**Hand-over after the visit: hand valve for 150 mm pumping lines**

The customer builds vacuum coating plants. He needs a manual high vacuum butterfly valve to shut the chamber off from its diffusion pump. He expects about 400 a year and buys in the middle of the market: no luxury, but no leaks either.

**Fit.** It goes between two JB919 DN150 pipe flanges: outside 220 mm, bore 150 mm, eight M10 bolts on 195 mm, straddling the top centre line. The gap is 35 mm. The flange seals lie in his pipes, which are straight and clear for 65 mm from each face.

**Vacuum.** Air and nitrogen, from atmosphere down to 1.3 × 10⁻⁶ mbar. Leakage stays under 2 × 10⁻⁶ mbar·l/s, past the disc or in from the room. Shut, it bears 1 bar from either side with a margin of 1.5 on yield. Operators equalise the pressure before opening. Open, at least 70% of the bore's area is free.

**Handling.** One hand, a quarter turn, at most 150 N at the middle of the grip. The handle reaches no more than 210 mm from its turning axis and never rises more than 210 mm above the pipe's axis.

**Staying put.** Open or shut, it must stay there whichever way up it is mounted, with the pump shaking it, or with somebody leaning on the handle with 150 N, down or sideways.

**Duty.** Twenty cycles a day, 250 days a year. His fitters renew the seals yearly on a bench. The halls are at 5 to 40 °C, and lines are baked at 150 °C.

**Mass.** 10 kg at most, so that one fitter can hold it between the flanges.

**Our side.** We are a machine shop. At this number dies, moulds and specially ground form tools do not pay, and assembly is by hand.

---

## What the line and the hand load

One atmosphere on the 150 mm bore gives 17,670 mm² × 0.101 N/mm² = 1.8 kN, from either side. Two bearings share it, 0.9 kN each.

I estimate 19 N·m to press a greased rim seal home. At 150 N that needs an arm of at least 127 mm. Somebody leaning sideways with 150 N on the arm I choose, 143 mm, puts 21.5 N·m on the latch.

The 35 mm gap is too short to hide a turned disc. It will swing into the pipes, so 65 mm of clear pipe limits its radius to 82 mm.

## Keeping the seal off the stem

A seal in the stem's own plane would be broken twice by the stem. I put it 8.5 mm ahead, as one unbroken ring. The stem then has to stay slim, since its holes open into the bore beside the seal's track.

The seal sweeps a sphere as the disc turns. The seat is a shallow cone tangent to that sphere, 147.4 mm across at the seal and opening to 150 mm behind. The far sides of the seal come free within about ten degrees. Close to the stem, short stretches stay squeezed.

| Choice | Weighed and dropped | Taken |
|---|---|---|
| Stem diameter | 16 mm: a 16.4 mm hole reaches 8.2 mm from the axis, under the seal line at 8.5 | 12 mm: its 12.4 mm hole ends 2.3 mm short of that line |
| Seat | Cylinder: squeeze grows from 21% to 33% as the disc turns | Tangent cone: squeeze falls |
| Disc to stem | M5 screws through the stem: about 830 MPa. One clamp in the middle: 1,800 × 170/4 N·mm, about 970 MPa | Two saddles, 58 mm either side of centre |
| Holding the handle | Ball detent with 45° flanks: needs about 940 N of spring | Tooth in a notch, lifted out by hand |
| Handle angle | 30° upward: 222 mm above the pipe before it is lifted | 4.5° at rest, 16° lifted |

## A slim stem under 1.8 kN

The disc's slot lies on a long flat of the stem. Pressure from the front pushes it onto that flat. Pressure from behind pulls on the saddles, which is the worse case: 900 N × 27 mm from saddle to bearing centre = 24.3 N·m. The flatted section has 79 mm³, so it sees about 310 MPa. Steel 17-4PH aged at H1150 yields at about 725 MPa.

Each bronze sleeve carries 900 N/(12 × 14 mm) = 5.4 MPa. The sleeves are pressed in from outside, so both ends of the stem bore are open. A bottom block with a face seal closes the lower one.

Above the upper sleeve the stem has a collar with two O-rings, held between PEEK thrust washers with 0.15 mm end play. A neck screwed to the body closes this gland.

## A trapped seal without a form tool

A moving rim seal must not be pulled out, so its groove is a dovetail, 3.6 mm wide at the mouth for a 4 mm cord. Cut in one piece, it would need a form tool. I split it: the disc carries the rear flank and a clamp ring the front one, and a ball mill reaches both. The stretched cord, about 3.93 mm, lies in a 3.1 mm gap: 21% squeeze.

Trapped air would leak out for hours. Two holes vent the rear corner of the groove backward, and grooves under the ring vent the front corner forward. Screws in the vacuum are vented. All threads in the disc are blind, with 4.7 mm left beneath, so none joins its two sides.

## A latch that can be leaned on

The hub turns with the stem and carries the lever on a pivot. A spring presses the lever down until its heel meets the hub. The tooth then hangs 1.8 to 2.4 mm deep in a notch, one at shut and one at open.

- **Leaning down:** the notches go right through the plate, so the tooth touches nothing below and cannot pry up the hub. The heel takes it: 150 N × 132 mm/5.2 mm = 3.8 kN, or 155 MPa shear in the 4 mm pivot.
- **Leaning sideways:** 21.5 N·m at 23 mm gives about 940 N on the tooth. Its play lets the disc turn about 1.3 degrees, which costs the seal less than 0.1 mm of squeeze.
- **Upside down:** lever and grip weigh down with about 0.10 N·m. The spring gives 31 N × 6.2 mm = 0.19 N·m.

A pin in the hub's arc groove ends the turn at 0 and 90 degrees. The open notch lies behind the valve's face, over the neighbour's flange. The 6.5 mm neck lifts the plate 4 mm clear of that rim.

## Making 400 a year on lathes and mills

| Piece | Material | Process | What it asks |
|---|---|---|---|
| Body | 304 | Plate ring, turned, drilled, bored | Seat and bore in one chucking |
| Disc, clamp ring | 304 | Turned, then milled | Flanks open to a ball mill |
| Saddles, neck, bottom block | 304 | Milled from flat bar | Plain outlines, stock drills |
| Stem | 17-4PH | Turned, milled, ground | Centres in both ends |
| Sleeves | Bronze CuSn12, free of zinc | Turned | Bore and outside in one chucking |
| Thrust washers | PEEK | Turned | Flat, parallel faces |
| Notch plate | Tempered 420 | Laser cut, notches milled | Notches and pin holes in one set-up |
| Hub | Tempered 420 | Milled, slit, tapped | Round inside corners |
| Lever | Tempered 420 | Turned, tang milled | Thread relief |
| Grip | PEEK | Turned, tapped | Blind thread with chip room |
| Latch spring | Stainless wire, 1.1 mm | Coiled | Room short of solid |

O-rings are FKM: 136 × 4, 13.5 × 2 and 18 × 2. They are bought, as are the screws and the two hardened dowel pins.

## Building it round the stem

1. Press both sleeves and both pins into the body.
2. Lay in a thrust washer, then lower the stem with its O-rings from above.
3. Add the second washer, neck, notch plate and their screws, then the bottom block.
4. Clamp the rim seal onto the disc with the ring. Push the disc in from the front, onto the stem's flat.
5. Fit the saddles loosely from behind.
6. Build lever, grip, spring and hub, and seat them on the stem. Tighten the hub screw, then the set screw.
7. Cycle the valve so that the disc centres, shut it and tighten the saddles.

## Against the brief

The model that follows still lacks the thumb catch called for in this table. It must be worked out and added before the valve is released.

| Target | Verdict |
|---|---|
| JB919 DN150, 35 mm gap | Met: flat faces, eight 12 mm holes on 195 mm |
| 65 mm of clear pipe | Met: the seal reaches 57.5 mm past each face |
| 1.3 × 10⁻⁶ mbar and leak rate | Leak rate to be tested with helium, seat and housing; the pressure by pumping down, since seals and grease give off gas |
| 1 bar either way, margin 1.5 | Met: 2.3 at the stem, the most stressed piece |
| 70% of the bore free | Met: disc and saddles cover about 19% and the narrower mouth 4%, so 77% |
| One hand, quarter turn, 150 N | 137 N with the lever lifted, from the estimated torque; to be tested |
| Reach 210 mm | Met: 190.5 mm |
| Height 210 mm | Met: 185 mm with the lever lifted |
| Stays put, any way up, leaned on | Missed: the latch holds any way up and when leaned on sideways, but leaning on the handle away from the pipe, as happens with the valve upside down, lifts the tooth out; pump vibration to be tested. The lever needs a thumb catch that blocks its lift until pressed, strong enough for 150 N × 132 mm = 19.8 N·m about the pivot, which is 2.2 kN at the hub's edge, 9 mm out. Still to be worked out are its place beside the latch spring, its own return spring and how the lifting hand reaches it; it adds parts and cost |
| 5,000 cycles between seal changes | To be tested; I expect about 10,000 |
| 5 to 40 °C, baking at 150 °C | Met by the pieces: the FKM O-rings bear about 200 °C, the PEEK washers and grip about 250 °C. The seal grease and the thread lock on two screws are still to be chosen, in grades rated above 150 °C. For the grip, phenolic laminate is good for only about 120 °C and would have to be unscrewed for baking; PEEK weighs no more, but costs more |
| 10 kg | Met: 8.4 kg, with ring and disc left solid |
| Middle-market cost | Not costed: material, bought parts and shop hours, thumb catch included, must be added up before release |

I accept these weak spots:

- Between the notches only friction holds the disc, so this is no throttle valve.
- Nothing returns the disc if the hand lets go halfway.
- Plain FKM stiffens below about −20 °C, so the usual rating down to −30 °C must be tested before the valve goes to a cold site.
- Changing seals means taking the valve out of the line.

design.py (build123d, millimetres) builds the pieces and their assembly, and ends with product, the parts list, where each made piece names the folder of its shop programs. Its other words: bodies: what moves as one, the first standing still; joins: how the copies of a body hold; joints: a tree, each at 0 in the pose drawn; after: joints that move first; holds_by: the pair that keeps a setting, or hand, or load; stops: copies that meet at the end of a range; springs: their two ends; order: each copy with the way it comes from, and how far; show: about six seconds of the product at work; stands: false if it is held, hung or bolted down; mounted: what a wall, door or bench holds; part_of: the larger machine; yearly: how many are made in a year; spec: the ratings, loads, sizes and flows of such a product; tolerances: datums, sizes and fits that matter, by piece.

FILE: design.py
"""Manual high vacuum butterfly valve DN150, shut. The lever is lifted out of its notch and swung a quarter turn."""
from math import cos, degrees, radians, sin, tan

from build123d import *


# Body. It, the disc and the clamp ring are drawn along z, front side up, the first two with the stem's axis at z = 0.
BODY_D, BODY_T, BODY_EDGE = 220, 35, 1  # JB919 DN150 flat faces; the seals lie in the mating flanges
BOLT_CIRCLE, BOLTS, BOLT_HOLE, BOLT_EDGE = 195, 8, 12, 0.7  # JB919 DN150: evenly spaced, for M10
FLAT_AT = 107.5
MOUTH_D, LEAD_D, MOUTH_LEAD = 147, 149.5, 2.5
BORE_D = 150  # behind the seat
SEAT_D, SEAL_Z = 147.4, 8.5  # the seal's track lies ahead of the stem
SEAT_SLOPE = SEAL_Z / (SEAT_D / 2)  # a cone tangent to the seal's swing
SEAT_FRONT = SEAL_Z + (SEAT_D - MOUTH_D) / 2 / SEAT_SLOPE
SEAT_BACK = SEAL_Z - (BORE_D - SEAT_D) / 2 / SEAT_SLOPE
STEM_HOLE, SLEEVE_SEAT, SLEEVE_AT, SLEEVE_L, PULLER_GAP = 12.4, 15, 78, 14, 1.5
GLAND_D, FOOT_BORE, GLAND_DEEP, GLAND_LEAD = 17, 16, 15.4, 0.6  # the sleeves drop through these without touching
BODY_TAP, BODY_DRILL = 11, 13.5
M3, M3_CORE, M4, M4_CORE, M4_CLEAR = 3, 2.5, 4, 3.3, 4.3
M5, M5_CORE, M5_CLEAR, M10, M10_CORE = 5, 4.2, 5.5, 10, 8.5
EDGE = 0.3

# Disc and clamp ring
RING_RIM_D, RING_FACE_D, RING_BEVEL = 146, 145, 1.8
DISC_FACE = 12.5
DISC_D, DISC_BACK, DISC_EDGE = 146.5, -8, 0.5
RING_BORE, RECESS_D, RECESS_DEEP, BOSS_D = 87, 73, 2, 12
SPIGOT_D = RING_BORE - 0.1  # it alone centres the ring
RING_T, RING_D, RING_BACK_D, RING_LEAD = 7, 138, 133, 1.5
RING_SEAT, POCKET_D = DISC_FACE - RING_T, RING_D + 0.8
RING_CIRCLE, RING_SCREWS, RING_SINK_D = 124, 6, 12
RING_SINK = 5  # not right through: the holes end on screws in blind threads, so that the disc is tight
ROOT_D = 141.2  # 21% squeeze on the seat
RIM_SEAL = (ROOT_D - 0.1, 4)  # a 136 x 4 ring, drawn stretched
GROOVE_W, FLANK, LIP_R, LIP_T = 3.6, 45, 0.3, 1.2  # a dovetail, 85% full; its width is that between the rounded lips
ROOT_R = 1  # left by a ball mill, in place of a form tool on the lathe
LIP_AT = GROOVE_W / 2 + LIP_R - LIP_R * tan(radians(45 + FLANK / 2))
GROOVE_BACK, GROOVE_FRONT = SEAL_Z - LIP_AT - (DISC_D - ROOT_D) / 2 * tan(radians(FLANK)), DISC_FACE - LIP_T
SHOULDER_TOP = GROOVE_FRONT - 0.5
VENT_D, VENT_CIRCLE, VENT_DRILL = 1.5, 142.6, 14.4  # each corner of the dovetail is vented to its own side of the disc
VENT_L, VENT_W, VENT_DEEP, VENT_ANGLE = (POCKET_D - SPIGOT_D) / 2 - 0.1, 4, 0.5, 180 / RING_SCREWS
DISC_TAP, DISC_DRILL, RING_SCREW_L, SADDLE_SCREW_L = 7.4, 8.8, 8, 12
STEM_SLOT = 12.1
SADDLE_L, SADDLE_W, SADDLE_T, SADDLE_AT, SADDLE_PITCH = 34, 20, 6, 58, 22
SADDLE_GAP, TONGUE_W, TONGUE_AT = 0.3, 11.6, 4.5
SADDLE_FOOT = DISC_BACK - SADDLE_GAP
SADDLE_BACK = SADDLE_FOOT - SADDLE_T

# Neck, notch plate and bottom block
NECK_L, NECK_W, NECK_H, NECK_R = 37, 30, 6.5, 4
NECK_PITCH, PLATE_SINK_D = 26, 11.4
PLATE_LEFT, PLATE_W, PLATE_T, PLATE_R, PLATE_CORNER = 22.5, 35, 4, 24.5, 3.5
TRAVEL, NOTCH_W, NOTCH_ROOT, NOTCH_R = 90, 11.2, 19.4, 1.1
PIN_D, PIN_SEAT, PIN_SNUG, PIN_CLEAR, PIN_SUNK = 5, 4.98, 5.05, 5.1, 6  # two dowels key plate and neck to the body
PIN_PILOT, PIN_HOLE_DEEP, DOWEL_L = 4.7, PIN_SUNK + 1, 16  # the pins are driven to the end of the reamed length
STOP_R, STOP_ANGLE, STOP_L, STOP_W, STOP_DEEP = 12.5, 225, 20, 5.6, 3.8
BLOCK_L, BLOCK_W, BLOCK_H, BLOCK_CORNER = 43, 30, 12.5, 0.7
BLOCK_PITCH, BLOCK_SINK_D, BLOCK_SINK = 31, 9.5, 5.5
BLOCK_SEAL, BLOCK_GROOVE_W, BLOCK_GROOVE_DEEP = (18, 2), 2.7, 1.5  # 25% squeeze

# Hub
HUB_L, HUB_W, HUB_H, HUB_CORNER, HUB_GAP = 40, 35, 15, 2, 0.5
HUB_HOLE, SLIT_W, MARK_W, MARK_DEEP = 5.5, 0.8, 3, 1
HUB_PITCH, PIVOT_H, HUB_SINK_D, HUB_SINK = 22, 7, 7.3, 2.8
DRIVE_D, DRIVE_AF, DRIVE_KEY, DRIVE_R = 11.8, 8.5, 5, 2.1  # a D with two flats for the slit to close on
DRIVE_PLAY, DRIVE_CORNER, SOCKET_DEEP = 0.03, 2.3, 11.5  # the stem's ends and corners clear the socket
STEM_AF = DRIVE_AF - 0.02  # its two flats are ground to a push fit, so that the hub screw squeezes them
SLOT_W, SLOT_FROM, SLOT_R, ROOF_H = 10.5, 7, 2.1, 12.5
SET_SCREW_L, SET_TIP_D, DIMPLE_D = 12, 1, 3.5  # from behind; its cone stands in a dimple of the stem
SCREW_HEAD_D, SCREW_HEAD_H, CROSS_L, CROSS_W, CROSS_DEEP = 7, 2.6, 4.6, 1, 2
SCREW_L, HUB_THREAD_L = 30, 10
PIVOT_HOLE, PIVOT_DEEP, PIVOT_D, PIVOT_L, PIVOT_THREAD_L = 4, 28.5, 3.97, 25, 6  # the plain shoulder runs 5 into the far cheek

# Lever and grip, drawn along z from the pivot, with x downward
LEVER_D, LEVER_L, LEVER_RISE, LIFT = 12, 85, 4.5, 11.5
TANG_D, TANG_W, TANG_L, TANG_R, TANG_FILLET = 24, SLOT_W - 0.15, 12.5, 4, 2.6
TAIL, TAPER, TAPER_FROM, TAPER_TO = (-1.5, -3.4), 30, 0.8, 5  # the tail clears the corners of the slot
TAIL_W = TANG_W - 2 * (TAPER_TO - TAPER_FROM) * tan(radians(TAPER))
HEEL_FROM, HEEL_TO, LAND_FROM, TOOTH_FROM, TOOTH_SOLE, TOOTH_CLEAR = 0.7, 3, 4, 9, 12, 0.5
SPRING_AT, SPRING_HOLE, SPRING_FLOOR = 6.2, 6.8, 6.2
SPRING_D, SPRING_WIRE, SPRING_COILS, SPRING_FREE, SPRING_L = 6.5, 1.1, 6, 14.5, 12.2
SEAT_TILT, SEAT_FROM, SEAT_OVER = 10, 2.3, 5.4  # the spring's seat in the hub is square to it at half lift
STUD_L, RELIEF_D, RELIEF_W = 25, 8, 3
GRIP_L, GRIP_NECK_D, GRIP_D, DOME_H = 95, 13, 26, 10
DOME_R = (GRIP_D ** 2 / 4 + DOME_H ** 2) / (2 * DOME_H)
GRIP_TAP, GRIP_DRILL = 28, 33

# Heights over the bore's axis, and the stem
AXIS_H = FLAT_AT + BLOCK_H
PLATE_AT = FLAT_AT + NECK_H
HUB_AT = PLATE_AT + PLATE_T + HUB_GAP
SLEEVE_BORE, SLEEVE_D, SLEEVE_EDGE = 12, SLEEVE_SEAT + 0.03, 0.2
STEM_D, STEM_EDGE, DRIVE_L = SLEEVE_BORE - 0.07, 0.6, SOCKET_DEEP + 1
STEM_FLAT, STEM_FLAT_L, CENTRE_DEEP = 2, DISC_D + 0.3, 3  # the ends of the flat keep the disc centred
STEM_VENT_D, STEM_VENT_AT = 2, -76
WASHER_D, WASHER_BORE, WASHER_T, END_PLAY = GLAND_D - 0.1, 12.1, 1, 0.15
GLAND_AT = FLAT_AT - GLAND_DEEP
COLLAR_D, COLLAR_AT, COLLAR_TOP = GLAND_D - 0.3, GLAND_AT + WASHER_T, FLAT_AT - WASHER_T - END_PLAY
STEM_SEAL, STEM_ROOT_D, STEM_GROOVE_W, STEM_GROOVES = (13.5, 2), 13.95, 2.6, (97, 102)  # 23% squeeze
STEM_FOOT, STEM_TOP = -SLEEVE_AT - SLEEVE_L, HUB_AT + SOCKET_DEEP
DIMPLE_TIP = (STEM_AF - DIMPLE_D) / 2

UP = (Align.CENTER, Align.CENTER, Align.MIN)
DOWN = (Align.CENTER, Align.CENTER, Align.MAX)
BOLT_PLACES = PolarLocations(BOLT_CIRCLE / 2, BOLTS, 180 / BOLTS).locations
RING_PLACES = PolarLocations(RING_CIRCLE / 2, RING_SCREWS).locations
SADDLE_PLACES = GridLocations(SADDLE_PITCH, 2 * SADDLE_AT, 2, 2).locations
STOP_PLACE = (STOP_R * cos(radians(STOP_ANGLE)), STOP_R * sin(radians(STOP_ANGLE)))
DOWEL_PLACE = (-STOP_PLACE[0], -STOP_PLACE[1])
SPRING_SEAT = Location((HUB_PITCH / 2, 0, PIVOT_H), (0, -SEAT_TILT, 0)) * Pos(SEAT_FROM + SPRING_HOLE / 2, 0, SEAT_OVER)


def pair(pitch):
    return [(-pitch / 2, 0), (pitch / 2, 0)]


def drive_outline(play=0, across=DRIVE_AF, corner=DRIVE_R):
    with BuildSketch() as drive:
        with Locations((DRIVE_KEY - play, 0)):
            RectangleRounded(2 * DRIVE_D, across, corner, align=(Align.MAX, Align.CENTER))
        Circle(DRIVE_D / 2 - play, mode=Mode.INTERSECT)
        fillet(drive.vertices().sort_by(Axis.X)[:2], corner)
    return drive.sketch


def track_outline():
    """Wider than the stop pin, and shortened so that its ends meet the pin at shut and at open."""
    spare = degrees((STOP_W - PIN_D) / 2 / STOP_R)
    with BuildSketch() as track:
        with BuildLine(mode=Mode.PRIVATE):
            arc = CenterArc((0, 0), STOP_R, STOP_ANGLE - TRAVEL + spare, TRAVEL - 2 * spare)
        SlotArc(arc, STOP_W)
    return track.sketch


def on_lever(out, up, lift=0):
    """The point of the lever that lies so far out from the pivot and above it, at that lift."""
    return Vector(-up, out).rotate(Axis.Z, -LEVER_RISE - lift)


def tang_outline():
    """The heel rests on the back of the hub's slot, so the tooth hangs free in its notch. The land meets the roof at full lift."""
    back, roof, over_plate = SLOT_FROM - HUB_PITCH / 2, ROOF_H - PIVOT_H, TOOTH_CLEAR - HUB_GAP - PIVOT_H
    land, throat, root = on_lever(LAND_FROM, roof, LIFT), on_lever(TANG_L, roof, LIFT), on_lever(TOOTH_FROM, -PIVOT_H)
    heel = [on_lever(back, up - PIVOT_H) for up in (HEEL_TO, HEEL_FROM)]
    tooth = [on_lever(out, over_plate, LIFT) for out in (TOOTH_SOLE, TANG_D)]
    with BuildSketch() as tang:
        Polygon((-TANG_D / 2, tooth[1].Y), (-TANG_D / 2, throat.Y), throat, land, (land.X, -TAPER_FROM), TAIL,
                *heel, on_lever(0, -PIVOT_H), root, *tooth, align=None)
        fillet([tang.vertices().sort_by_distance(corner)[0] for corner in (throat, root)], TANG_FILLET)
    return tang.sketch


def make_body():
    face, rim = BODY_T / 2, BODY_D / 2
    with BuildPart() as body:
        with BuildSketch(Plane.XZ):
            Polygon((rim - BODY_EDGE, -face), (rim, BODY_EDGE - face), (rim, face - BODY_EDGE), (rim - BODY_EDGE, face),
                    (LEAD_D / 2, face), (MOUTH_D / 2, face - MOUTH_LEAD), (MOUTH_D / 2, SEAT_FRONT),
                    (BORE_D / 2, SEAT_BACK), (BORE_D / 2, BODY_EDGE - face), (BORE_D / 2 + BODY_EDGE, -face), align=None)
        revolve(axis=Axis.Z)
        for side in (1, -1):
            with Locations(Plane((0, 0, side * face), (1, 0, 0), (0, 0, side))), Locations(*BOLT_PLACES):
                CounterSinkHole(BOLT_HOLE / 2, BOLT_HOLE / 2 + BOLT_EDGE, counter_sink_angle=90)
        for side, pitch, bore in ((1, NECK_PITCH, GLAND_D), (-1, BLOCK_PITCH, FOOT_BORE)):
            flat = Plane((0, side * FLAT_AT, 0), (1, 0, 0), (0, side, 0))
            split(bisect_by=flat, keep=Keep.BOTTOM)
            with Locations(flat):
                Hole(STEM_HOLE / 2, FLAT_AT)
                Hole(SLEEVE_SEAT / 2, FLAT_AT - SLEEVE_AT + PULLER_GAP)
                CounterSinkHole(bore / 2, bore / 2 + GLAND_LEAD, GLAND_DEEP, 60)
                with Locations(*pair(pitch)):
                    CounterBoreHole(M5_CORE / 2, M5 / 2, BODY_TAP, BODY_DRILL)
                if side > 0:
                    with Locations(STOP_PLACE, DOWEL_PLACE):
                        CounterBoreHole(PIN_PILOT / 2, PIN_SEAT / 2, PIN_SUNK, PIN_HOLE_DEEP)
    return body.part


def make_disc():
    rim, root = DISC_D / 2, ROOT_D / 2
    lip, corner = (rim, SEAL_Z - LIP_AT), (root, GROOVE_BACK)
    with BuildPart() as disc:
        with BuildSketch(Plane.XZ) as section:
            Polygon((0, DISC_BACK), (rim - DISC_EDGE, DISC_BACK), (rim, DISC_BACK + DISC_EDGE), lip, corner,
                    (root, SHOULDER_TOP - EDGE), (root - EDGE, SHOULDER_TOP), (POCKET_D / 2, SHOULDER_TOP),
                    (POCKET_D / 2, RING_SEAT), (SPIGOT_D / 2, RING_SEAT), (SPIGOT_D / 2, DISC_FACE - EDGE),
                    (SPIGOT_D / 2 - EDGE, DISC_FACE), (0, DISC_FACE), align=None)
            for point, radius in ((lip, LIP_R), (corner, ROOT_R)):
                fillet(section.vertices().sort_by_distance(point)[0], radius)
        revolve(axis=Axis.Z)
        with BuildSketch(Plane.XY.offset(RING_SEAT)), PolarLocations((SPIGOT_D + POCKET_D) / 4, 2, VENT_ANGLE):
            SlotOverall(VENT_L, VENT_W)
        extrude(amount=-VENT_DEEP, mode=Mode.SUBTRACT)
        with BuildSketch(Plane.XY.offset(DISC_FACE)):
            Circle(RECESS_D / 2)
            Circle(BOSS_D / 2, mode=Mode.SUBTRACT)
        extrude(amount=-RECESS_DEEP, mode=Mode.SUBTRACT)
        with Locations((0, 0, STEM_FLAT)):
            Box(STEM_SLOT, BORE_D, STEM_FLAT - DISC_BACK, align=DOWN, mode=Mode.SUBTRACT)
        with Locations((0, 0, RING_SEAT)), Locations(*RING_PLACES):
            CounterBoreHole(M5_CORE / 2, M5 / 2, DISC_TAP, DISC_DRILL)
        with Locations(Location((0, 0, DISC_BACK), (180, 0, 0))):
            with Locations(*SADDLE_PLACES):
                CounterBoreHole(M5_CORE / 2, M5 / 2, DISC_TAP, DISC_DRILL)
            with Locations(*pair(VENT_CIRCLE)):
                Hole(VENT_D / 2, VENT_DRILL)
    return disc.part


def make_clamp_ring():
    bore, rim, step = RING_BORE / 2, RING_RIM_D / 2, RING_D / 2
    lip, floor = SEAL_Z + LIP_AT - RING_SEAT, GROOVE_FRONT - RING_SEAT
    dovetail = {(step, floor): ROOT_R, (rim - (floor - lip) / tan(radians(FLANK)), floor): ROOT_R, (rim, lip): LIP_R}
    with BuildPart() as ring:
        with BuildSketch(Plane.XZ) as section:
            Polygon((bore, EDGE), (bore + EDGE, 0), (RING_BACK_D / 2, 0), (step, RING_LEAD), *dovetail,
                    (rim, RING_T - RING_BEVEL), (RING_FACE_D / 2, RING_T), (bore + EDGE, RING_T), (bore, RING_T - EDGE), align=None)
            for point, radius in dovetail.items():
                fillet(section.vertices().sort_by_distance(point)[0], radius)
        revolve(axis=Axis.Z)
        with Locations((0, 0, RING_T)), Locations(*RING_PLACES):
            CounterBoreHole(M5_CLEAR / 2, RING_SINK_D / 2, RING_SINK)
    return ring.part


def make_saddle():
    with BuildPart() as saddle:
        with BuildSketch(Plane.XZ):
            with Locations((0, SADDLE_BACK)):
                Rectangle(SADDLE_L, SADDLE_T, align=UP[1:])
                Rectangle(TONGUE_W, -SADDLE_BACK - TONGUE_AT, align=UP[1:])
            with Locations((0, (SLEEVE_BORE - STEM_D) / 2)):
                Circle(SLEEVE_BORE / 2, mode=Mode.SUBTRACT)
        extrude(amount=SADDLE_W / 2, both=True)
        with Locations(*pair(SADDLE_PITCH)):
            Hole(M5_CLEAR / 2)
    return saddle.part


def make_stem():
    drive = drive_outline(DRIVE_PLAY, STEM_AF, DRIVE_CORNER)
    with BuildPart() as stem:
        with Locations((0, 0, COLLAR_AT)):
            Cylinder(COLLAR_D / 2, COLLAR_TOP - COLLAR_AT, align=UP)
        chamfer(stem.edges().filter_by(GeomType.CIRCLE), EDGE)
        with Locations((0, 0, STEM_FOOT)):
            Cylinder(STEM_D / 2, STEM_TOP - DRIVE_L - STEM_FOOT, align=UP)
        chamfer(stem.edges().sort_by(Axis.Z)[0], STEM_EDGE)
        with BuildSketch(Plane.XY.offset(STEM_TOP)):
            add(drive)
        extrude(amount=-DRIVE_L)
        chamfer(stem.edges().group_by(Axis.Z)[-1], EDGE)
        with Locations(Pos(0, 0, STEM_FOOT), Location((0, 0, STEM_TOP), (180, 0, 0))):
            Cone(CENTRE_DEEP * tan(radians(30)), 0, CENTRE_DEEP, align=UP, mode=Mode.SUBTRACT)
        with BuildSketch(Plane.XZ), Locations(*[(STEM_ROOT_D / 2, z) for z in STEM_GROOVES]):
            Rectangle(STEM_SEAL[1], STEM_GROOVE_W, align=(Align.MIN, Align.CENTER))
        revolve(axis=Axis.Z, mode=Mode.SUBTRACT)
        with BuildSketch(Plane.XZ.offset(STEM_FLAT)):
            Rectangle(COLLAR_D, STEM_FLAT_L)
        extrude(amount=STEM_D, mode=Mode.SUBTRACT)
        # Two holes vent the room under the lower journal
        with Locations((0, 0, STEM_FOOT)):
            Hole(STEM_VENT_D / 2, STEM_VENT_AT - STEM_FOOT + STEM_VENT_D / 2)
        with Locations(Location((0, 0, STEM_VENT_AT), (-90, 0, 0))):
            Cylinder(VENT_D / 2, STEM_D, align=UP, mode=Mode.SUBTRACT)
        with Locations(Location((0, DIMPLE_TIP, HUB_AT + PIVOT_H), (-90, 0, 0))):
            Cone(0, DIMPLE_D / 2, DIMPLE_D / 2, align=UP, mode=Mode.SUBTRACT)
    return stem.part


def make_tube(outer, bore, length, edge=0):
    with BuildPart() as tube:
        Cylinder(outer / 2, length, align=UP)
        Hole(bore / 2)
        if edge:
            chamfer(tube.edges().filter_by(GeomType.CIRCLE), edge)
    return tube.part


def make_sleeve():
    return make_tube(SLEEVE_D, SLEEVE_BORE, SLEEVE_L, SLEEVE_EDGE)


def make_thrust_washer():
    return make_tube(WASHER_D, WASHER_BORE, WASHER_T)


def make_latch_spring():
    return make_tube(SPRING_D, SPRING_D - 2 * SPRING_WIRE, SPRING_L)  # the room that the coils take


def make_neck():
    with BuildPart() as neck:
        with BuildSketch():
            RectangleRounded(NECK_L, NECK_W, NECK_R)
        extrude(amount=NECK_H)
        Hole(STEM_HOLE / 2)
        with Locations(*pair(NECK_PITCH)):
            Hole(M5_CLEAR / 2)
        with Locations(STOP_PLACE, DOWEL_PLACE):
            Hole(PIN_SNUG / 2)
    return neck.part


def make_notch_plate():
    with BuildPart() as plate:
        with BuildSketch() as outline:
            Rectangle(PLATE_LEFT, PLATE_W, align=(Align.MAX, Align.CENTER))
            chamfer(outline.vertices().group_by(Axis.X)[0], PLATE_CORNER)
            Circle(PLATE_R)
            with Locations((-PLATE_LEFT, -PLATE_W / 2)):
                Rectangle(2 * PLATE_R, 2 * PLATE_R, align=Align.MIN, mode=Mode.INTERSECT)
        extrude(amount=PLATE_T)
        with BuildSketch(Plane.XY.offset(PLATE_T - EDGE)) as notches, PolarLocations(NOTCH_ROOT, 2, 0, TRAVEL, endpoint=True):
            RectangleRounded(PLATE_R, NOTCH_W, NOTCH_R, align=(Align.MIN, Align.CENTER))
        extrude(amount=-PLATE_T, mode=Mode.SUBTRACT)
        extrude(notches.sketch, amount=EDGE, taper=-45, mode=Mode.SUBTRACT)
        Hole(STEM_HOLE / 2)
        with Locations(STOP_PLACE):
            Hole(PIN_SNUG / 2)
        with Locations(DOWEL_PLACE):
            Hole(PIN_CLEAR / 2)
        with Locations((0, 0, PLATE_T)), Locations(*pair(NECK_PITCH)):
            CounterSinkHole(M5_CLEAR / 2, PLATE_SINK_D / 2, counter_sink_angle=90)
    return plate.part


def make_bottom_block():
    with BuildPart() as block:
        Box(BLOCK_L, BLOCK_W, BLOCK_H, align=UP)
        chamfer(block.edges().filter_by(Axis.Z), BLOCK_CORNER)
        with BuildSketch(Plane.XY.offset(BLOCK_H)):
            Circle(BLOCK_SEAL[0] / 2 + BLOCK_GROOVE_W)
            Circle(BLOCK_SEAL[0] / 2, mode=Mode.SUBTRACT)
        extrude(amount=-BLOCK_GROOVE_DEEP, mode=Mode.SUBTRACT)
        with Locations(Rot(180, 0, 0)), Locations(*pair(BLOCK_PITCH)):
            CounterBoreHole(M5_CLEAR / 2, BLOCK_SINK_D / 2, BLOCK_SINK)
    return block.part


def make_hub():
    socket, track = drive_outline(), track_outline()
    with BuildPart() as hub:
        Box(HUB_L, HUB_W, HUB_H, align=UP)
        chamfer(hub.edges().filter_by(Axis.Z), HUB_CORNER)
        Hole(HUB_HOLE / 2)
        with BuildSketch():
            Rectangle(HUB_L, SLIT_W, align=(Align.MAX, Align.CENTER))
            with GridLocations(0, HUB_W, 1, 2):
                Rectangle(MARK_W, 2 * MARK_DEEP)
        extrude(amount=HUB_H, mode=Mode.SUBTRACT)
        extrude(socket, amount=SOCKET_DEEP, dir=(0, 0, 1), mode=Mode.SUBTRACT)
        extrude(track, amount=STOP_DEEP, dir=(0, 0, 1), mode=Mode.SUBTRACT)
        # The slot takes the lever's tang; its back and its roof end the lever's swing
        with BuildSketch(), Locations((SLOT_FROM, 0)):
            RectangleRounded(HUB_L, SLOT_W, SLOT_R, align=(Align.MIN, Align.CENTER))
        extrude(amount=ROOF_H, mode=Mode.SUBTRACT)
        with BuildSketch(SPRING_SEAT):
            SlotCenterPoint((SPRING_HOLE, 0), (0, 0), SPRING_HOLE)
        extrude(amount=-SEAT_OVER, mode=Mode.SUBTRACT)
        with Locations(Plane.XZ.offset(HUB_W / 2)):
            with Locations((-HUB_PITCH / 2, PIVOT_H)):
                CounterBoreHole(M4_CLEAR / 2, HUB_SINK_D / 2, HUB_SINK, HUB_W - HUB_THREAD_L)
                Hole(M4 / 2)
            with Locations((HUB_PITCH / 2, PIVOT_H)):
                CounterBoreHole(PIVOT_HOLE / 2, HUB_SINK_D / 2, HUB_SINK, PIVOT_DEEP)
                Hole(M3 / 2)
        with BuildSketch(Plane.XZ), Locations((0, PIVOT_H)):
            Circle(M4 / 2)
        extrude(amount=-HUB_W / 2, mode=Mode.SUBTRACT)
    return hub.part


def make_lever():
    rod, end, tang = LEVER_D / 2, LEVER_L + STUD_L, tang_outline()
    with BuildPart() as lever:
        with BuildSketch(Plane.XZ):
            Polygon((0, -TAPER_TO), (TANG_D / 2, -TAPER_TO), (TANG_D / 2, TANG_L),
                    (rod, TANG_L), (rod, LEVER_L), (RELIEF_D / 2, LEVER_L), (RELIEF_D / 2, LEVER_L + RELIEF_W),
                    (M10 / 2, LEVER_L + RELIEF_W), (M10 / 2, end - 1), (M10 / 2 - 1, end), (0, end), align=None)
        revolve(axis=Axis.Z)
        with BuildSketch(Plane.YZ):
            with Locations((TANG_W / 2, TANG_L + TANG_R)):
                RectangleRounded(LEVER_D, HUB_L, TANG_R, align=(Align.MIN, Align.MAX))
            Polygon((TAIL_W / 2, -TAPER_TO), (TANG_W / 2, -TAPER_TO), (TANG_W / 2, -TAPER_FROM), align=None)
            mirror(about=Plane.YZ)
        extrude(amount=TANG_D, both=True, mode=Mode.SUBTRACT)
        with BuildSketch(Plane.XZ):
            Rectangle(TANG_D, 2 * (TANG_L + TANG_R))
            add(tang, mode=Mode.SUBTRACT)
        extrude(amount=rod, both=True, mode=Mode.SUBTRACT)
        with Locations(Plane.XZ):
            Hole(PIVOT_HOLE / 2)
        with BuildSketch(Plane.YZ.offset(SPRING_FLOOR)), Locations((0, SPRING_AT)):
            Circle(SPRING_HOLE / 2)
        extrude(amount=-TANG_D, mode=Mode.SUBTRACT)
    return lever.part


def make_grip():
    with BuildPart() as grip:
        with BuildSketch(Plane.XZ):
            with BuildLine():
                Polyline((0, GRIP_L), (0, 0), (GRIP_NECK_D / 2, 0), (GRIP_D / 2, GRIP_L - DOME_H))
                RadiusArc((0, GRIP_L), (GRIP_D / 2, GRIP_L - DOME_H), DOME_R)
            make_face()
        revolve(axis=Axis.Z)
        with Locations(Rot(180, 0, 0)):
            CounterBoreHole(M10_CORE / 2, M10 / 2, GRIP_TAP, GRIP_DRILL)
    return grip.part


def make_o_ring(bore, cord):
    with BuildPart() as ring:
        Torus((bore + cord) / 2, cord / 2)  # drawn round; fitted, it is squeezed
    return ring.part


def make_pin(length):
    with BuildPart() as pin:
        Cylinder(PIN_D / 2, length, align=UP)
        chamfer(pin.edges().filter_by(GeomType.CIRCLE), 0.4)
    return pin.part


CAP_HEAD = [(2.5, 0), (4.25, 0), (4.25, 4.5), (3.8, 5)]  # ISO 4762 M5
BUTTON_HEAD = [(2.5, 0), (4.75, 0), (4.75, 0.4), (1.9, 2.75)]  # ISO 7380 M5
SUNK_HEAD = [(2.5, -3.1), (5.6, 0)]  # ISO 10642 M5


def make_socket_screw(head, length, dome=0, vent=0):
    top = head[-1][1]
    with BuildPart() as screw:
        with BuildSketch(Plane.XZ):
            with BuildLine():
                Polyline(head[-1], (0, top), (0, -length), (M5 / 2 - 0.6, -length), (M5 / 2, 0.6 - length), *head[:-1])
                RadiusArc(*head[-2:], -dome) if dome else Line(*head[-2:])
            make_face()
        revolve(axis=Axis.Z)
        with BuildSketch(Plane.XY.offset(top)):
            RegularPolygon(2 if head is CAP_HEAD else 1.5, 6, major_radius=False)
        extrude(amount=-2, mode=Mode.SUBTRACT)
        if vent:
            Hole(vent / 2)
    return screw.part


def make_set_screw():
    with BuildPart() as screw:  # ISO 4027 M4
        Cylinder(M4 / 2, SET_SCREW_L, align=DOWN)
        chamfer(screw.edges().sort_by(Axis.Z)[0], (M4 - SET_TIP_D) / 2)
        with BuildSketch():
            RegularPolygon(1, 6, major_radius=False)
        extrude(amount=-1.5, mode=Mode.SUBTRACT)
    return screw.part


def make_cross_screw(*shanks):
    with BuildPart() as screw:
        Cylinder(SCREW_HEAD_D / 2, SCREW_HEAD_H, align=UP)
        chamfer(screw.edges().sort_by(Axis.Z)[-1], EDGE)
        for diameter, length in shanks:
            Cylinder(diameter / 2, length, align=DOWN)
        chamfer(screw.edges().sort_by(Axis.Z)[0], EDGE)
        for plane in (Plane.XZ, Plane.YZ):
            with BuildSketch(plane), Locations((0, SCREW_HEAD_H)):
                Trapezoid(CROSS_L, CROSS_DEEP, 50, rotation=180, align=UP[1:])
            extrude(amount=CROSS_W / 2, both=True, mode=Mode.SUBTRACT)
    return screw.part


CENTRE = Pos(0, 0, AXIS_H)
FRONT = CENTRE * Rot(90, 0, 0)
PIVOT = CENTRE * Pos(HUB_PITCH / 2, 0, HUB_AT + PIVOT_H)
LEVER = PIVOT * Rot(0, 90 - LEVER_RISE, 0)
SPRING = LEVER * Location((SPRING_FLOOR, 0, SPRING_AT), (0, -90, 0))

if __name__ == "__main__":
    saddle, sleeve, washer = make_saddle(), make_sleeve(), make_thrust_washer()
    hub_screw, pivot_screw = make_cross_screw((M4, SCREW_L)), make_cross_screw((PIVOT_D, PIVOT_L), (M3, PIVOT_L + PIVOT_THREAD_L))
    stem_seal = make_o_ring(*STEM_SEAL)
    ring_screw, saddle_screw = (make_socket_screw(BUTTON_HEAD, length, dome=5, vent=1) for length in (RING_SCREW_L, SADDLE_SCREW_L))
    neck_screw, block_screw = make_socket_screw(SUNK_HEAD, 20), make_socket_screw(CAP_HEAD, 16)
    assembly = Compound(children=[
        FRONT * make_body(),  # Body-1
        *[CENTRE * Pos(0, 0, z) * sleeve for z in (SLEEVE_AT, STEM_FOOT)],  # Sleeve
        CENTRE * make_stem(),  # Stem-1
        *[CENTRE * Pos(0, 0, z) * stem_seal for z in STEM_GROOVES],  # Stem O-ring
        *[CENTRE * Pos(0, 0, z) * washer for z in (GLAND_AT, COLLAR_TOP)],  # Thrust washer
        FRONT * make_disc(),  # Disc-1
        FRONT * Pos(0, 0, SEAL_Z) * make_o_ring(*RIM_SEAL),  # Rim O-ring-1
        FRONT * Pos(0, 0, RING_SEAT) * make_clamp_ring(),  # Clamp ring-1
        *[FRONT * Pos(0, 0, DISC_FACE - RING_SINK) * place * ring_screw for place in RING_PLACES],  # Ring screw
        *[FRONT * Pos(0, y, 0) * saddle for y in (-SADDLE_AT, SADDLE_AT)],  # Saddle
        *[FRONT * place * Location((0, 0, SADDLE_BACK), (180, 0, 0)) * saddle_screw for place in SADDLE_PLACES],  # Saddle screw
        CENTRE * Pos(0, 0, FLAT_AT) * make_neck(),  # Neck-1
        CENTRE * Pos(*STOP_PLACE, FLAT_AT - PIN_SUNK) * make_pin(STOP_L),  # Stop pin-1
        CENTRE * Pos(*DOWEL_PLACE, FLAT_AT - PIN_SUNK) * make_pin(DOWEL_L),  # Neck dowel-1
        CENTRE * Pos(0, 0, PLATE_AT) * make_notch_plate(),  # Notch plate-1
        *[CENTRE * Pos(x, y, PLATE_AT + PLATE_T - 0.1) * neck_screw for x, y in pair(NECK_PITCH)],  # Neck screw
        Pos(0, 0, 0) * make_bottom_block(),  # Bottom block-1
        Pos(0, 0, BLOCK_H - BLOCK_GROOVE_DEEP / 2) * make_o_ring(*BLOCK_SEAL),  # Block O-ring-1
        *[Location((x, y, BLOCK_SINK), (180, 0, 0)) * block_screw for x, y in pair(BLOCK_PITCH)],  # Block screw
        CENTRE * Pos(0, 0, HUB_AT) * make_hub(),  # Hub-1
        FRONT * Pos(-HUB_PITCH / 2, HUB_AT + PIVOT_H, HUB_W / 2 - HUB_SINK) * hub_screw,  # Hub screw-1
        FRONT * Pos(HUB_PITCH / 2, HUB_AT + PIVOT_H, HUB_W / 2 - HUB_SINK) * pivot_screw,  # Pivot screw-1
        CENTRE * Location((0, DIMPLE_TIP + SET_TIP_D / 2 + SET_SCREW_L, HUB_AT + PIVOT_H), (-90, 0, 0)) * make_set_screw(),  # Set screw-1
        LEVER * make_lever(),  # Lever-1
        SPRING * make_latch_spring(),  # Latch spring-1
        LEVER * Pos(0, 0, LEVER_L) * make_grip(),  # Grip-1
    ])


def copies(name, count):
    return [f"{name}-{n + 1}" for n in range(count)]


def thread(d, pitch, start, end, male=True):
    return {"threads": [{"male": male, "d": d, "pitch": pitch, "from": [0, 0, start], "to": [0, 0, end]}]}


STAINLESS = {"material": "stainless steel 304", "finish": "stainless steel"}
TEMPERED = {"material": "stainless steel 420", "finish": "stainless steel"}  # bought quenched and tempered, 650 MPa yield
AGED = {"material": "stainless steel 17-4PH", "finish": "stainless steel"}  # bar bought aged H1150
HARDENED = {"material": "stainless steel 420", "finish": "stainless steel"}  # grade C1, hardened as sold
FKM = {"material": "rubber FKM", "finish": "black rubber"}
FINE = "ISO 2768-fH"
ABOVE, BELOW, AHEAD, BEHIND = [0, 0, 1], [0, 0, -1], [0, -1, 0], [0, 1, 0]
LEVER_OUT, LEVER_UP = Plane(LEVER).z_dir, Plane(SPRING).z_dir
DISC_SET = ["Stem-1", "Disc-1", "Rim O-ring-1", "Clamp ring-1", *copies("Ring screw", RING_SCREWS),
            *copies("Saddle", 2), *copies("Saddle screw", 4), *copies("Stem O-ring", 2)]

product = {
    "name": "Manual high vacuum butterfly valve DN150",
    "yearly": 400,
    "pieces": {
        "Body": {"folder": "body", **STAINLESS},
        "Disc": {"folder": "disc", **STAINLESS},
        "Clamp ring": {"folder": "clamp_ring", **STAINLESS},
        "Saddle": {"folder": "saddle", **STAINLESS},
        "Stem": {"folder": "stem", **AGED},
        "Sleeve": {"folder": "sleeve", "material": "bronze CuSn12", "finish": "bronze"},
        "Thrust washer": {"folder": "thrust_washer", "material": "PEEK", "finish": "#c8b896 plastic"},
        "Neck": {"folder": "neck", **STAINLESS},
        "Notch plate": {"folder": "notch_plate", **TEMPERED},
        "Bottom block": {"folder": "bottom_block", **STAINLESS},
        "Hub": {"folder": "hub", **TEMPERED},
        "Lever": {"folder": "lever", **TEMPERED, **thread(M10, 1.5, LEVER_L + RELIEF_W, LEVER_L + STUD_L)},
        "Grip": {"folder": "grip", "material": "PEEK", "finish": "black plastic",  # screwed tight on the rod's shoulder
                 **thread(M10, 1.5, 0, GRIP_TAP, male=False)},
        "Latch spring": {"folder": "latch_spring", **STAINLESS},  # hard-drawn spring wire
        "Hub screw": {"bought": "cheese head screw ISO 7048 M4x30, cross recess, A2", **STAINLESS, **thread(M4, 0.7, 0, -SCREW_L)},
        "Pivot screw": {"bought": "shoulder screw 4x25 with M3 thread, cross recess, C1 stainless", **HARDENED,  # set with thread lock
                        **thread(M3, 0.5, -PIVOT_L, -PIVOT_L - PIVOT_THREAD_L)},
        "Rim O-ring": {"bought": "ORING 136x4", **FKM},
        "Stem O-ring": {"bought": "ORING 13.5x2", **FKM},
        "Block O-ring": {"bought": "ORING 18x2", **FKM},
        "Ring screw": {"bought": "vented button head screw M5x8, A2", **STAINLESS, **thread(M5, 0.8, 0, -RING_SCREW_L)},
        "Saddle screw": {"bought": "vented button head screw M5x12, A2", **STAINLESS, **thread(M5, 0.8, 0, -SADDLE_SCREW_L)},
        "Neck screw": {"bought": "ISO10642 M5x20", **STAINLESS},
        "Block screw": {"bought": "ISO4762 M5x16", **STAINLESS},
        "Set screw": {"bought": "cone point set screw ISO 4027 M4x12, A2", **STAINLESS,  # set with thread lock
                      **thread(M4, 0.7, 0, -SET_SCREW_L)},
        "Stop pin": {"bought": "hardened dowel pin ISO 8734 5x20, C1 stainless", **HARDENED},
        "Neck dowel": {"bought": "hardened dowel pin ISO 8734 5x16, C1 stainless", **HARDENED},
    },
    "bodies": {
        "body": ["Body-1"],
        "disc": [*DISC_SET, "Hub-1", "Hub screw-1", "Pivot screw-1", "Set screw-1", "Latch spring-1"],
        "lever": ["Lever-1", "Grip-1"],
    },
    "joins": [*[[copy, "Body-1", "press"] for copy in (*copies("Sleeve", 2), "Stop pin-1", "Neck dowel-1")],
              *[[copy, "Stem-1", "clamp"] for copy in (*copies("Saddle", 2), "Hub-1")]],
    "joints": [
        # The tooth latches shut and open only; between, it rides on the plate and friction alone holds the disc
        {"name": "open", "type": "hinge", "on": "body", "moves": "disc", "at": CENTRE.position, "axis": ABOVE,
         "range": [0, TRAVEL], "after": {"lift": LIFT}, "holds_by": ["Lever-1", "Notch plate-1"]},
        {"name": "lift", "type": "hinge", "on": "disc", "moves": "lever", "at": PIVOT.position, "axis": AHEAD, "range": [0, LIFT]},
    ],
    "stops": [{"joint": "open", "at": 0, "between": ["Hub-1", "Stop pin-1"]},
              {"joint": "open", "at": TRAVEL, "between": ["Hub-1", "Stop pin-1"]},
              {"joint": "lift", "at": 0, "between": ["Lever-1", "Hub-1"]},
              {"joint": "lift", "at": LIFT, "between": ["Lever-1", "Hub-1"]}],
    "springs": [{"copy": "Latch spring-1", "from": ["lever", SPRING.position], "to": ["disc", (SPRING * Pos(0, 0, SPRING_L)).position]}],
    "order": [
        {"put": ["Body-1"]},
        {"put": ["Sleeve-1"], "from": ABOVE, "travel": 35},  # each on a mandrel that stops on the step of its bore
        {"put": ["Sleeve-2"], "from": BELOW, "travel": 35},
        {"put": ["Stop pin-1", "Neck dowel-1"], "from": ABOVE, "travel": 20},
        {"put": ["Thrust washer-1"], "from": ABOVE, "travel": 35},
        # These O-rings are stretched over the collar, and the rim's over its shoulder
        {"group": "stem", "steps": [{"put": ["Stem-1"]}, {"put": copies("Stem O-ring", 2), "from": ABOVE, "travel": 40}]},
        {"put": ["@stem"], "from": ABOVE, "travel": 205},
        {"put": ["Thrust washer-2"], "from": ABOVE, "travel": 30},
        {"put": ["Neck-1"], "from": ABOVE, "travel": 35},
        {"put": ["Notch plate-1"], "from": ABOVE, "travel": 25},
        {"put": copies("Neck screw", 2), "from": ABOVE, "travel": 35},
        {"group": "block", "steps": [{"put": ["Bottom block-1"]}, {"put": ["Block O-ring-1"], "from": ABOVE, "travel": 10}]},
        {"put": ["@block"], "from": BELOW, "travel": 20},
        {"put": copies("Block screw", 2), "from": BELOW, "travel": 30},
        {"group": "disc", "steps": [{"put": ["Disc-1"]},
                                    {"put": ["Rim O-ring-1"], "from": AHEAD, "travel": 20},
                                    {"put": ["Clamp ring-1"], "from": AHEAD, "travel": 20},
                                    {"put": copies("Ring screw", RING_SCREWS), "from": AHEAD, "travel": 25}]},
        {"put": ["@disc"], "from": AHEAD, "travel": 40},
        {"put": copies("Saddle", 2), "from": BEHIND, "travel": 25},
        {"put": copies("Saddle screw", 4), "from": BEHIND, "travel": 25},  # tightened last, with the disc shut and centred
        {"group": "lever", "steps": [{"put": ["Lever-1"]},
                                     {"put": ["Grip-1"], "from": LEVER_OUT, "travel": 35},
                                     {"put": ["Latch spring-1"], "from": LEVER_UP, "travel": 20},
                                     {"put": ["Hub-1"], "from": ABOVE, "travel": 35},
                                     {"put": ["Pivot screw-1", "Hub screw-1"], "from": AHEAD, "travel": 40}]},
        {"put": ["@lever"], "from": ABOVE, "travel": 25},  # the hub screw is tightened only now
        {"put": ["Set screw-1"], "from": BEHIND, "travel": 20},
    ],
    "show": [{"move": {"lift": LIFT}, "seconds": 0.6}, {"move": {"open": TRAVEL}, "seconds": 1.8}, {"move": {"lift": 0}, "seconds": 0.6},
             {"move": {"lift": LIFT}, "seconds": 0.6}, {"move": {"open": 0}, "seconds": 1.8}, {"move": {"lift": 0}, "seconds": 0.6}],
    "tolerances": {
        "Body": {"general": FINE, "datums": [[BOLT_CIRCLE / 2, 0, -BODY_T / 2], [BORE_D / 2, 0, DISC_BACK]],
                 "features": [{"at": [MOUTH_D / 2, 0, SEAT_FRONT + 1], "size": "H8", "ra": 0.8},  # one cut with the seat cone
                              {"at": [GLAND_D / 2, STEM_GROOVES[0], 0], "size": "H8", "ra": 0.4},
                              {"at": [GLAND_D / 2 - 0.5, GLAND_AT, 0], "place": 0.03},
                              *[{"at": [SLEEVE_SEAT / 2, side * (SLEEVE_AT + SLEEVE_L / 2), 0], "size": "H6", "position": 0.05}
                                for side in (1, -1)],
                              *[{"at": [x, FLAT_AT - PIN_SUNK / 2, -y], "size": "H7", "position": 0.03} for x, y in (STOP_PLACE, DOWEL_PLACE)]]},
        "Neck": {"general": FINE, "features": [{"at": [*place, NECK_H / 2], "size": "H7", "position": 0.03} for place in (STOP_PLACE, DOWEL_PLACE)]},
        "Disc": {"general": FINE, "features": [{"at": [ROOT_D / 2, 0, SEAL_Z], "size": "h8", "ra": 0.8},
                                               {"at": [SPIGOT_D / 2, 0, SEAL_Z], "size": "h9"}, {"at": [DISC_D / 2, 0, 0], "size": "h9"}]},
        "Clamp ring": {"general": FINE, "features": [{"at": [RING_BORE / 2, 0, RING_T / 2], "size": "H8"}]},
        "Stem": {"general": FINE, "datums": [[STEM_D / 2, 0, SLEEVE_AT], [STEM_ROOT_D / 2, 0, COLLAR_AT]],
                 "features": [{"at": [STEM_D / 2, 0, SLEEVE_AT], "size": "h6", "ra": 0.4},
                              *[{"at": [STEM_ROOT_D / 2, 0, z], "size": "h8", "ra": 0.4} for z in STEM_GROOVES],
                              {"at": [STEM_ROOT_D / 2, 0, COLLAR_TOP], "place": 0.03},
                              *[{"at": [0, -2 * STEM_FLAT, z], "place": 0.05} for z, _ in pair(STEM_FLAT_L)],
                              *[{"at": [0, y, HUB_AT + 2], "place": 0.007} for y, _ in pair(STEM_AF)]]},
        "Hub": {"general": FINE, "features": [*[{"at": [0, y, 2], "place": 0.012} for y, _ in pair(DRIVE_AF)],
                                              *[{"at": [HUB_PITCH / 2, y, HEEL_TO], "place": 0.03} for y, _ in pair(SLOT_W)],
                                              {"at": [SLOT_FROM, 0, HEEL_TO], "place": 0.03}]},
        "Lever": {"general": FINE, "features": [{"at": [0, y, SPRING_AT], "place": 0.03} for y, _ in pair(TANG_W)]},
        "Sleeve": {"general": FINE, "features": [{"at": [SLEEVE_D / 2, 0, SLEEVE_L / 2], "size": "js6"},
                                                 {"at": [SLEEVE_BORE / 2, 0, SLEEVE_L / 2], "size": "H7"}]},
        "Thrust washer": {"datums": [[SLEEVE_SEAT / 2, 0, 0]], "features": [{"at": [SLEEVE_SEAT / 2, 0, WASHER_T], "place": 0.02}]},
    },
    "stands": False,
    "mounted": ["Body-1"],
    "part_of": "vacuum line",
    "spec": {
        "size": [None, None, 272], "grams": 8400, "bar": 1, "mbar": 1.3e-6, "meets": ["air", "N2"],
        "bake_c": 150, "range_c": [-30, 150],
        "mates": [["Body-1", "PCD 195"],
                  ["Body-1", "JB919 DN150 flange", [0, -BODY_T / 2, AXIS_H], AHEAD],
                  ["Body-1", "JB919 DN150 flange", [0, BODY_T / 2, AXIS_H], BEHIND]],
        "vacuum": ["Body-1", "Bottom block-1", "Disc-1"],
        "wetted": ["Body-1", "Bottom block-1", "Block O-ring-1", *copies("Sleeve", 2), "Thrust washer-1", *DISC_SET],
        "flows": [{"of": "air", "bar": 1, "in": [-40, -16, AXIS_H], "out": [-40, 16, AXIS_H],
                   "open": {"open": TRAVEL}, "shut": {"open": 0}, "bore": 60}],  # each half-moon beside the open disc
        "work": [{"drive": "open", "by": "hand", "out": "open", "travel": TRAVEL, "newtons": 19000}],  # N mm, to seat the greased seal
        "loads": [{"on": "Disc-1", "newtons": 1800, "way": BEHIND}, {"on": "Disc-1", "newtons": 1800, "way": AHEAD},
                  {"joint": "open", "newton_metres": 22}, {"joint": "lift", "newtons": 150},
                  {"on": "Grip-1", "newtons": 150, "way": BELOW}],
    },
}
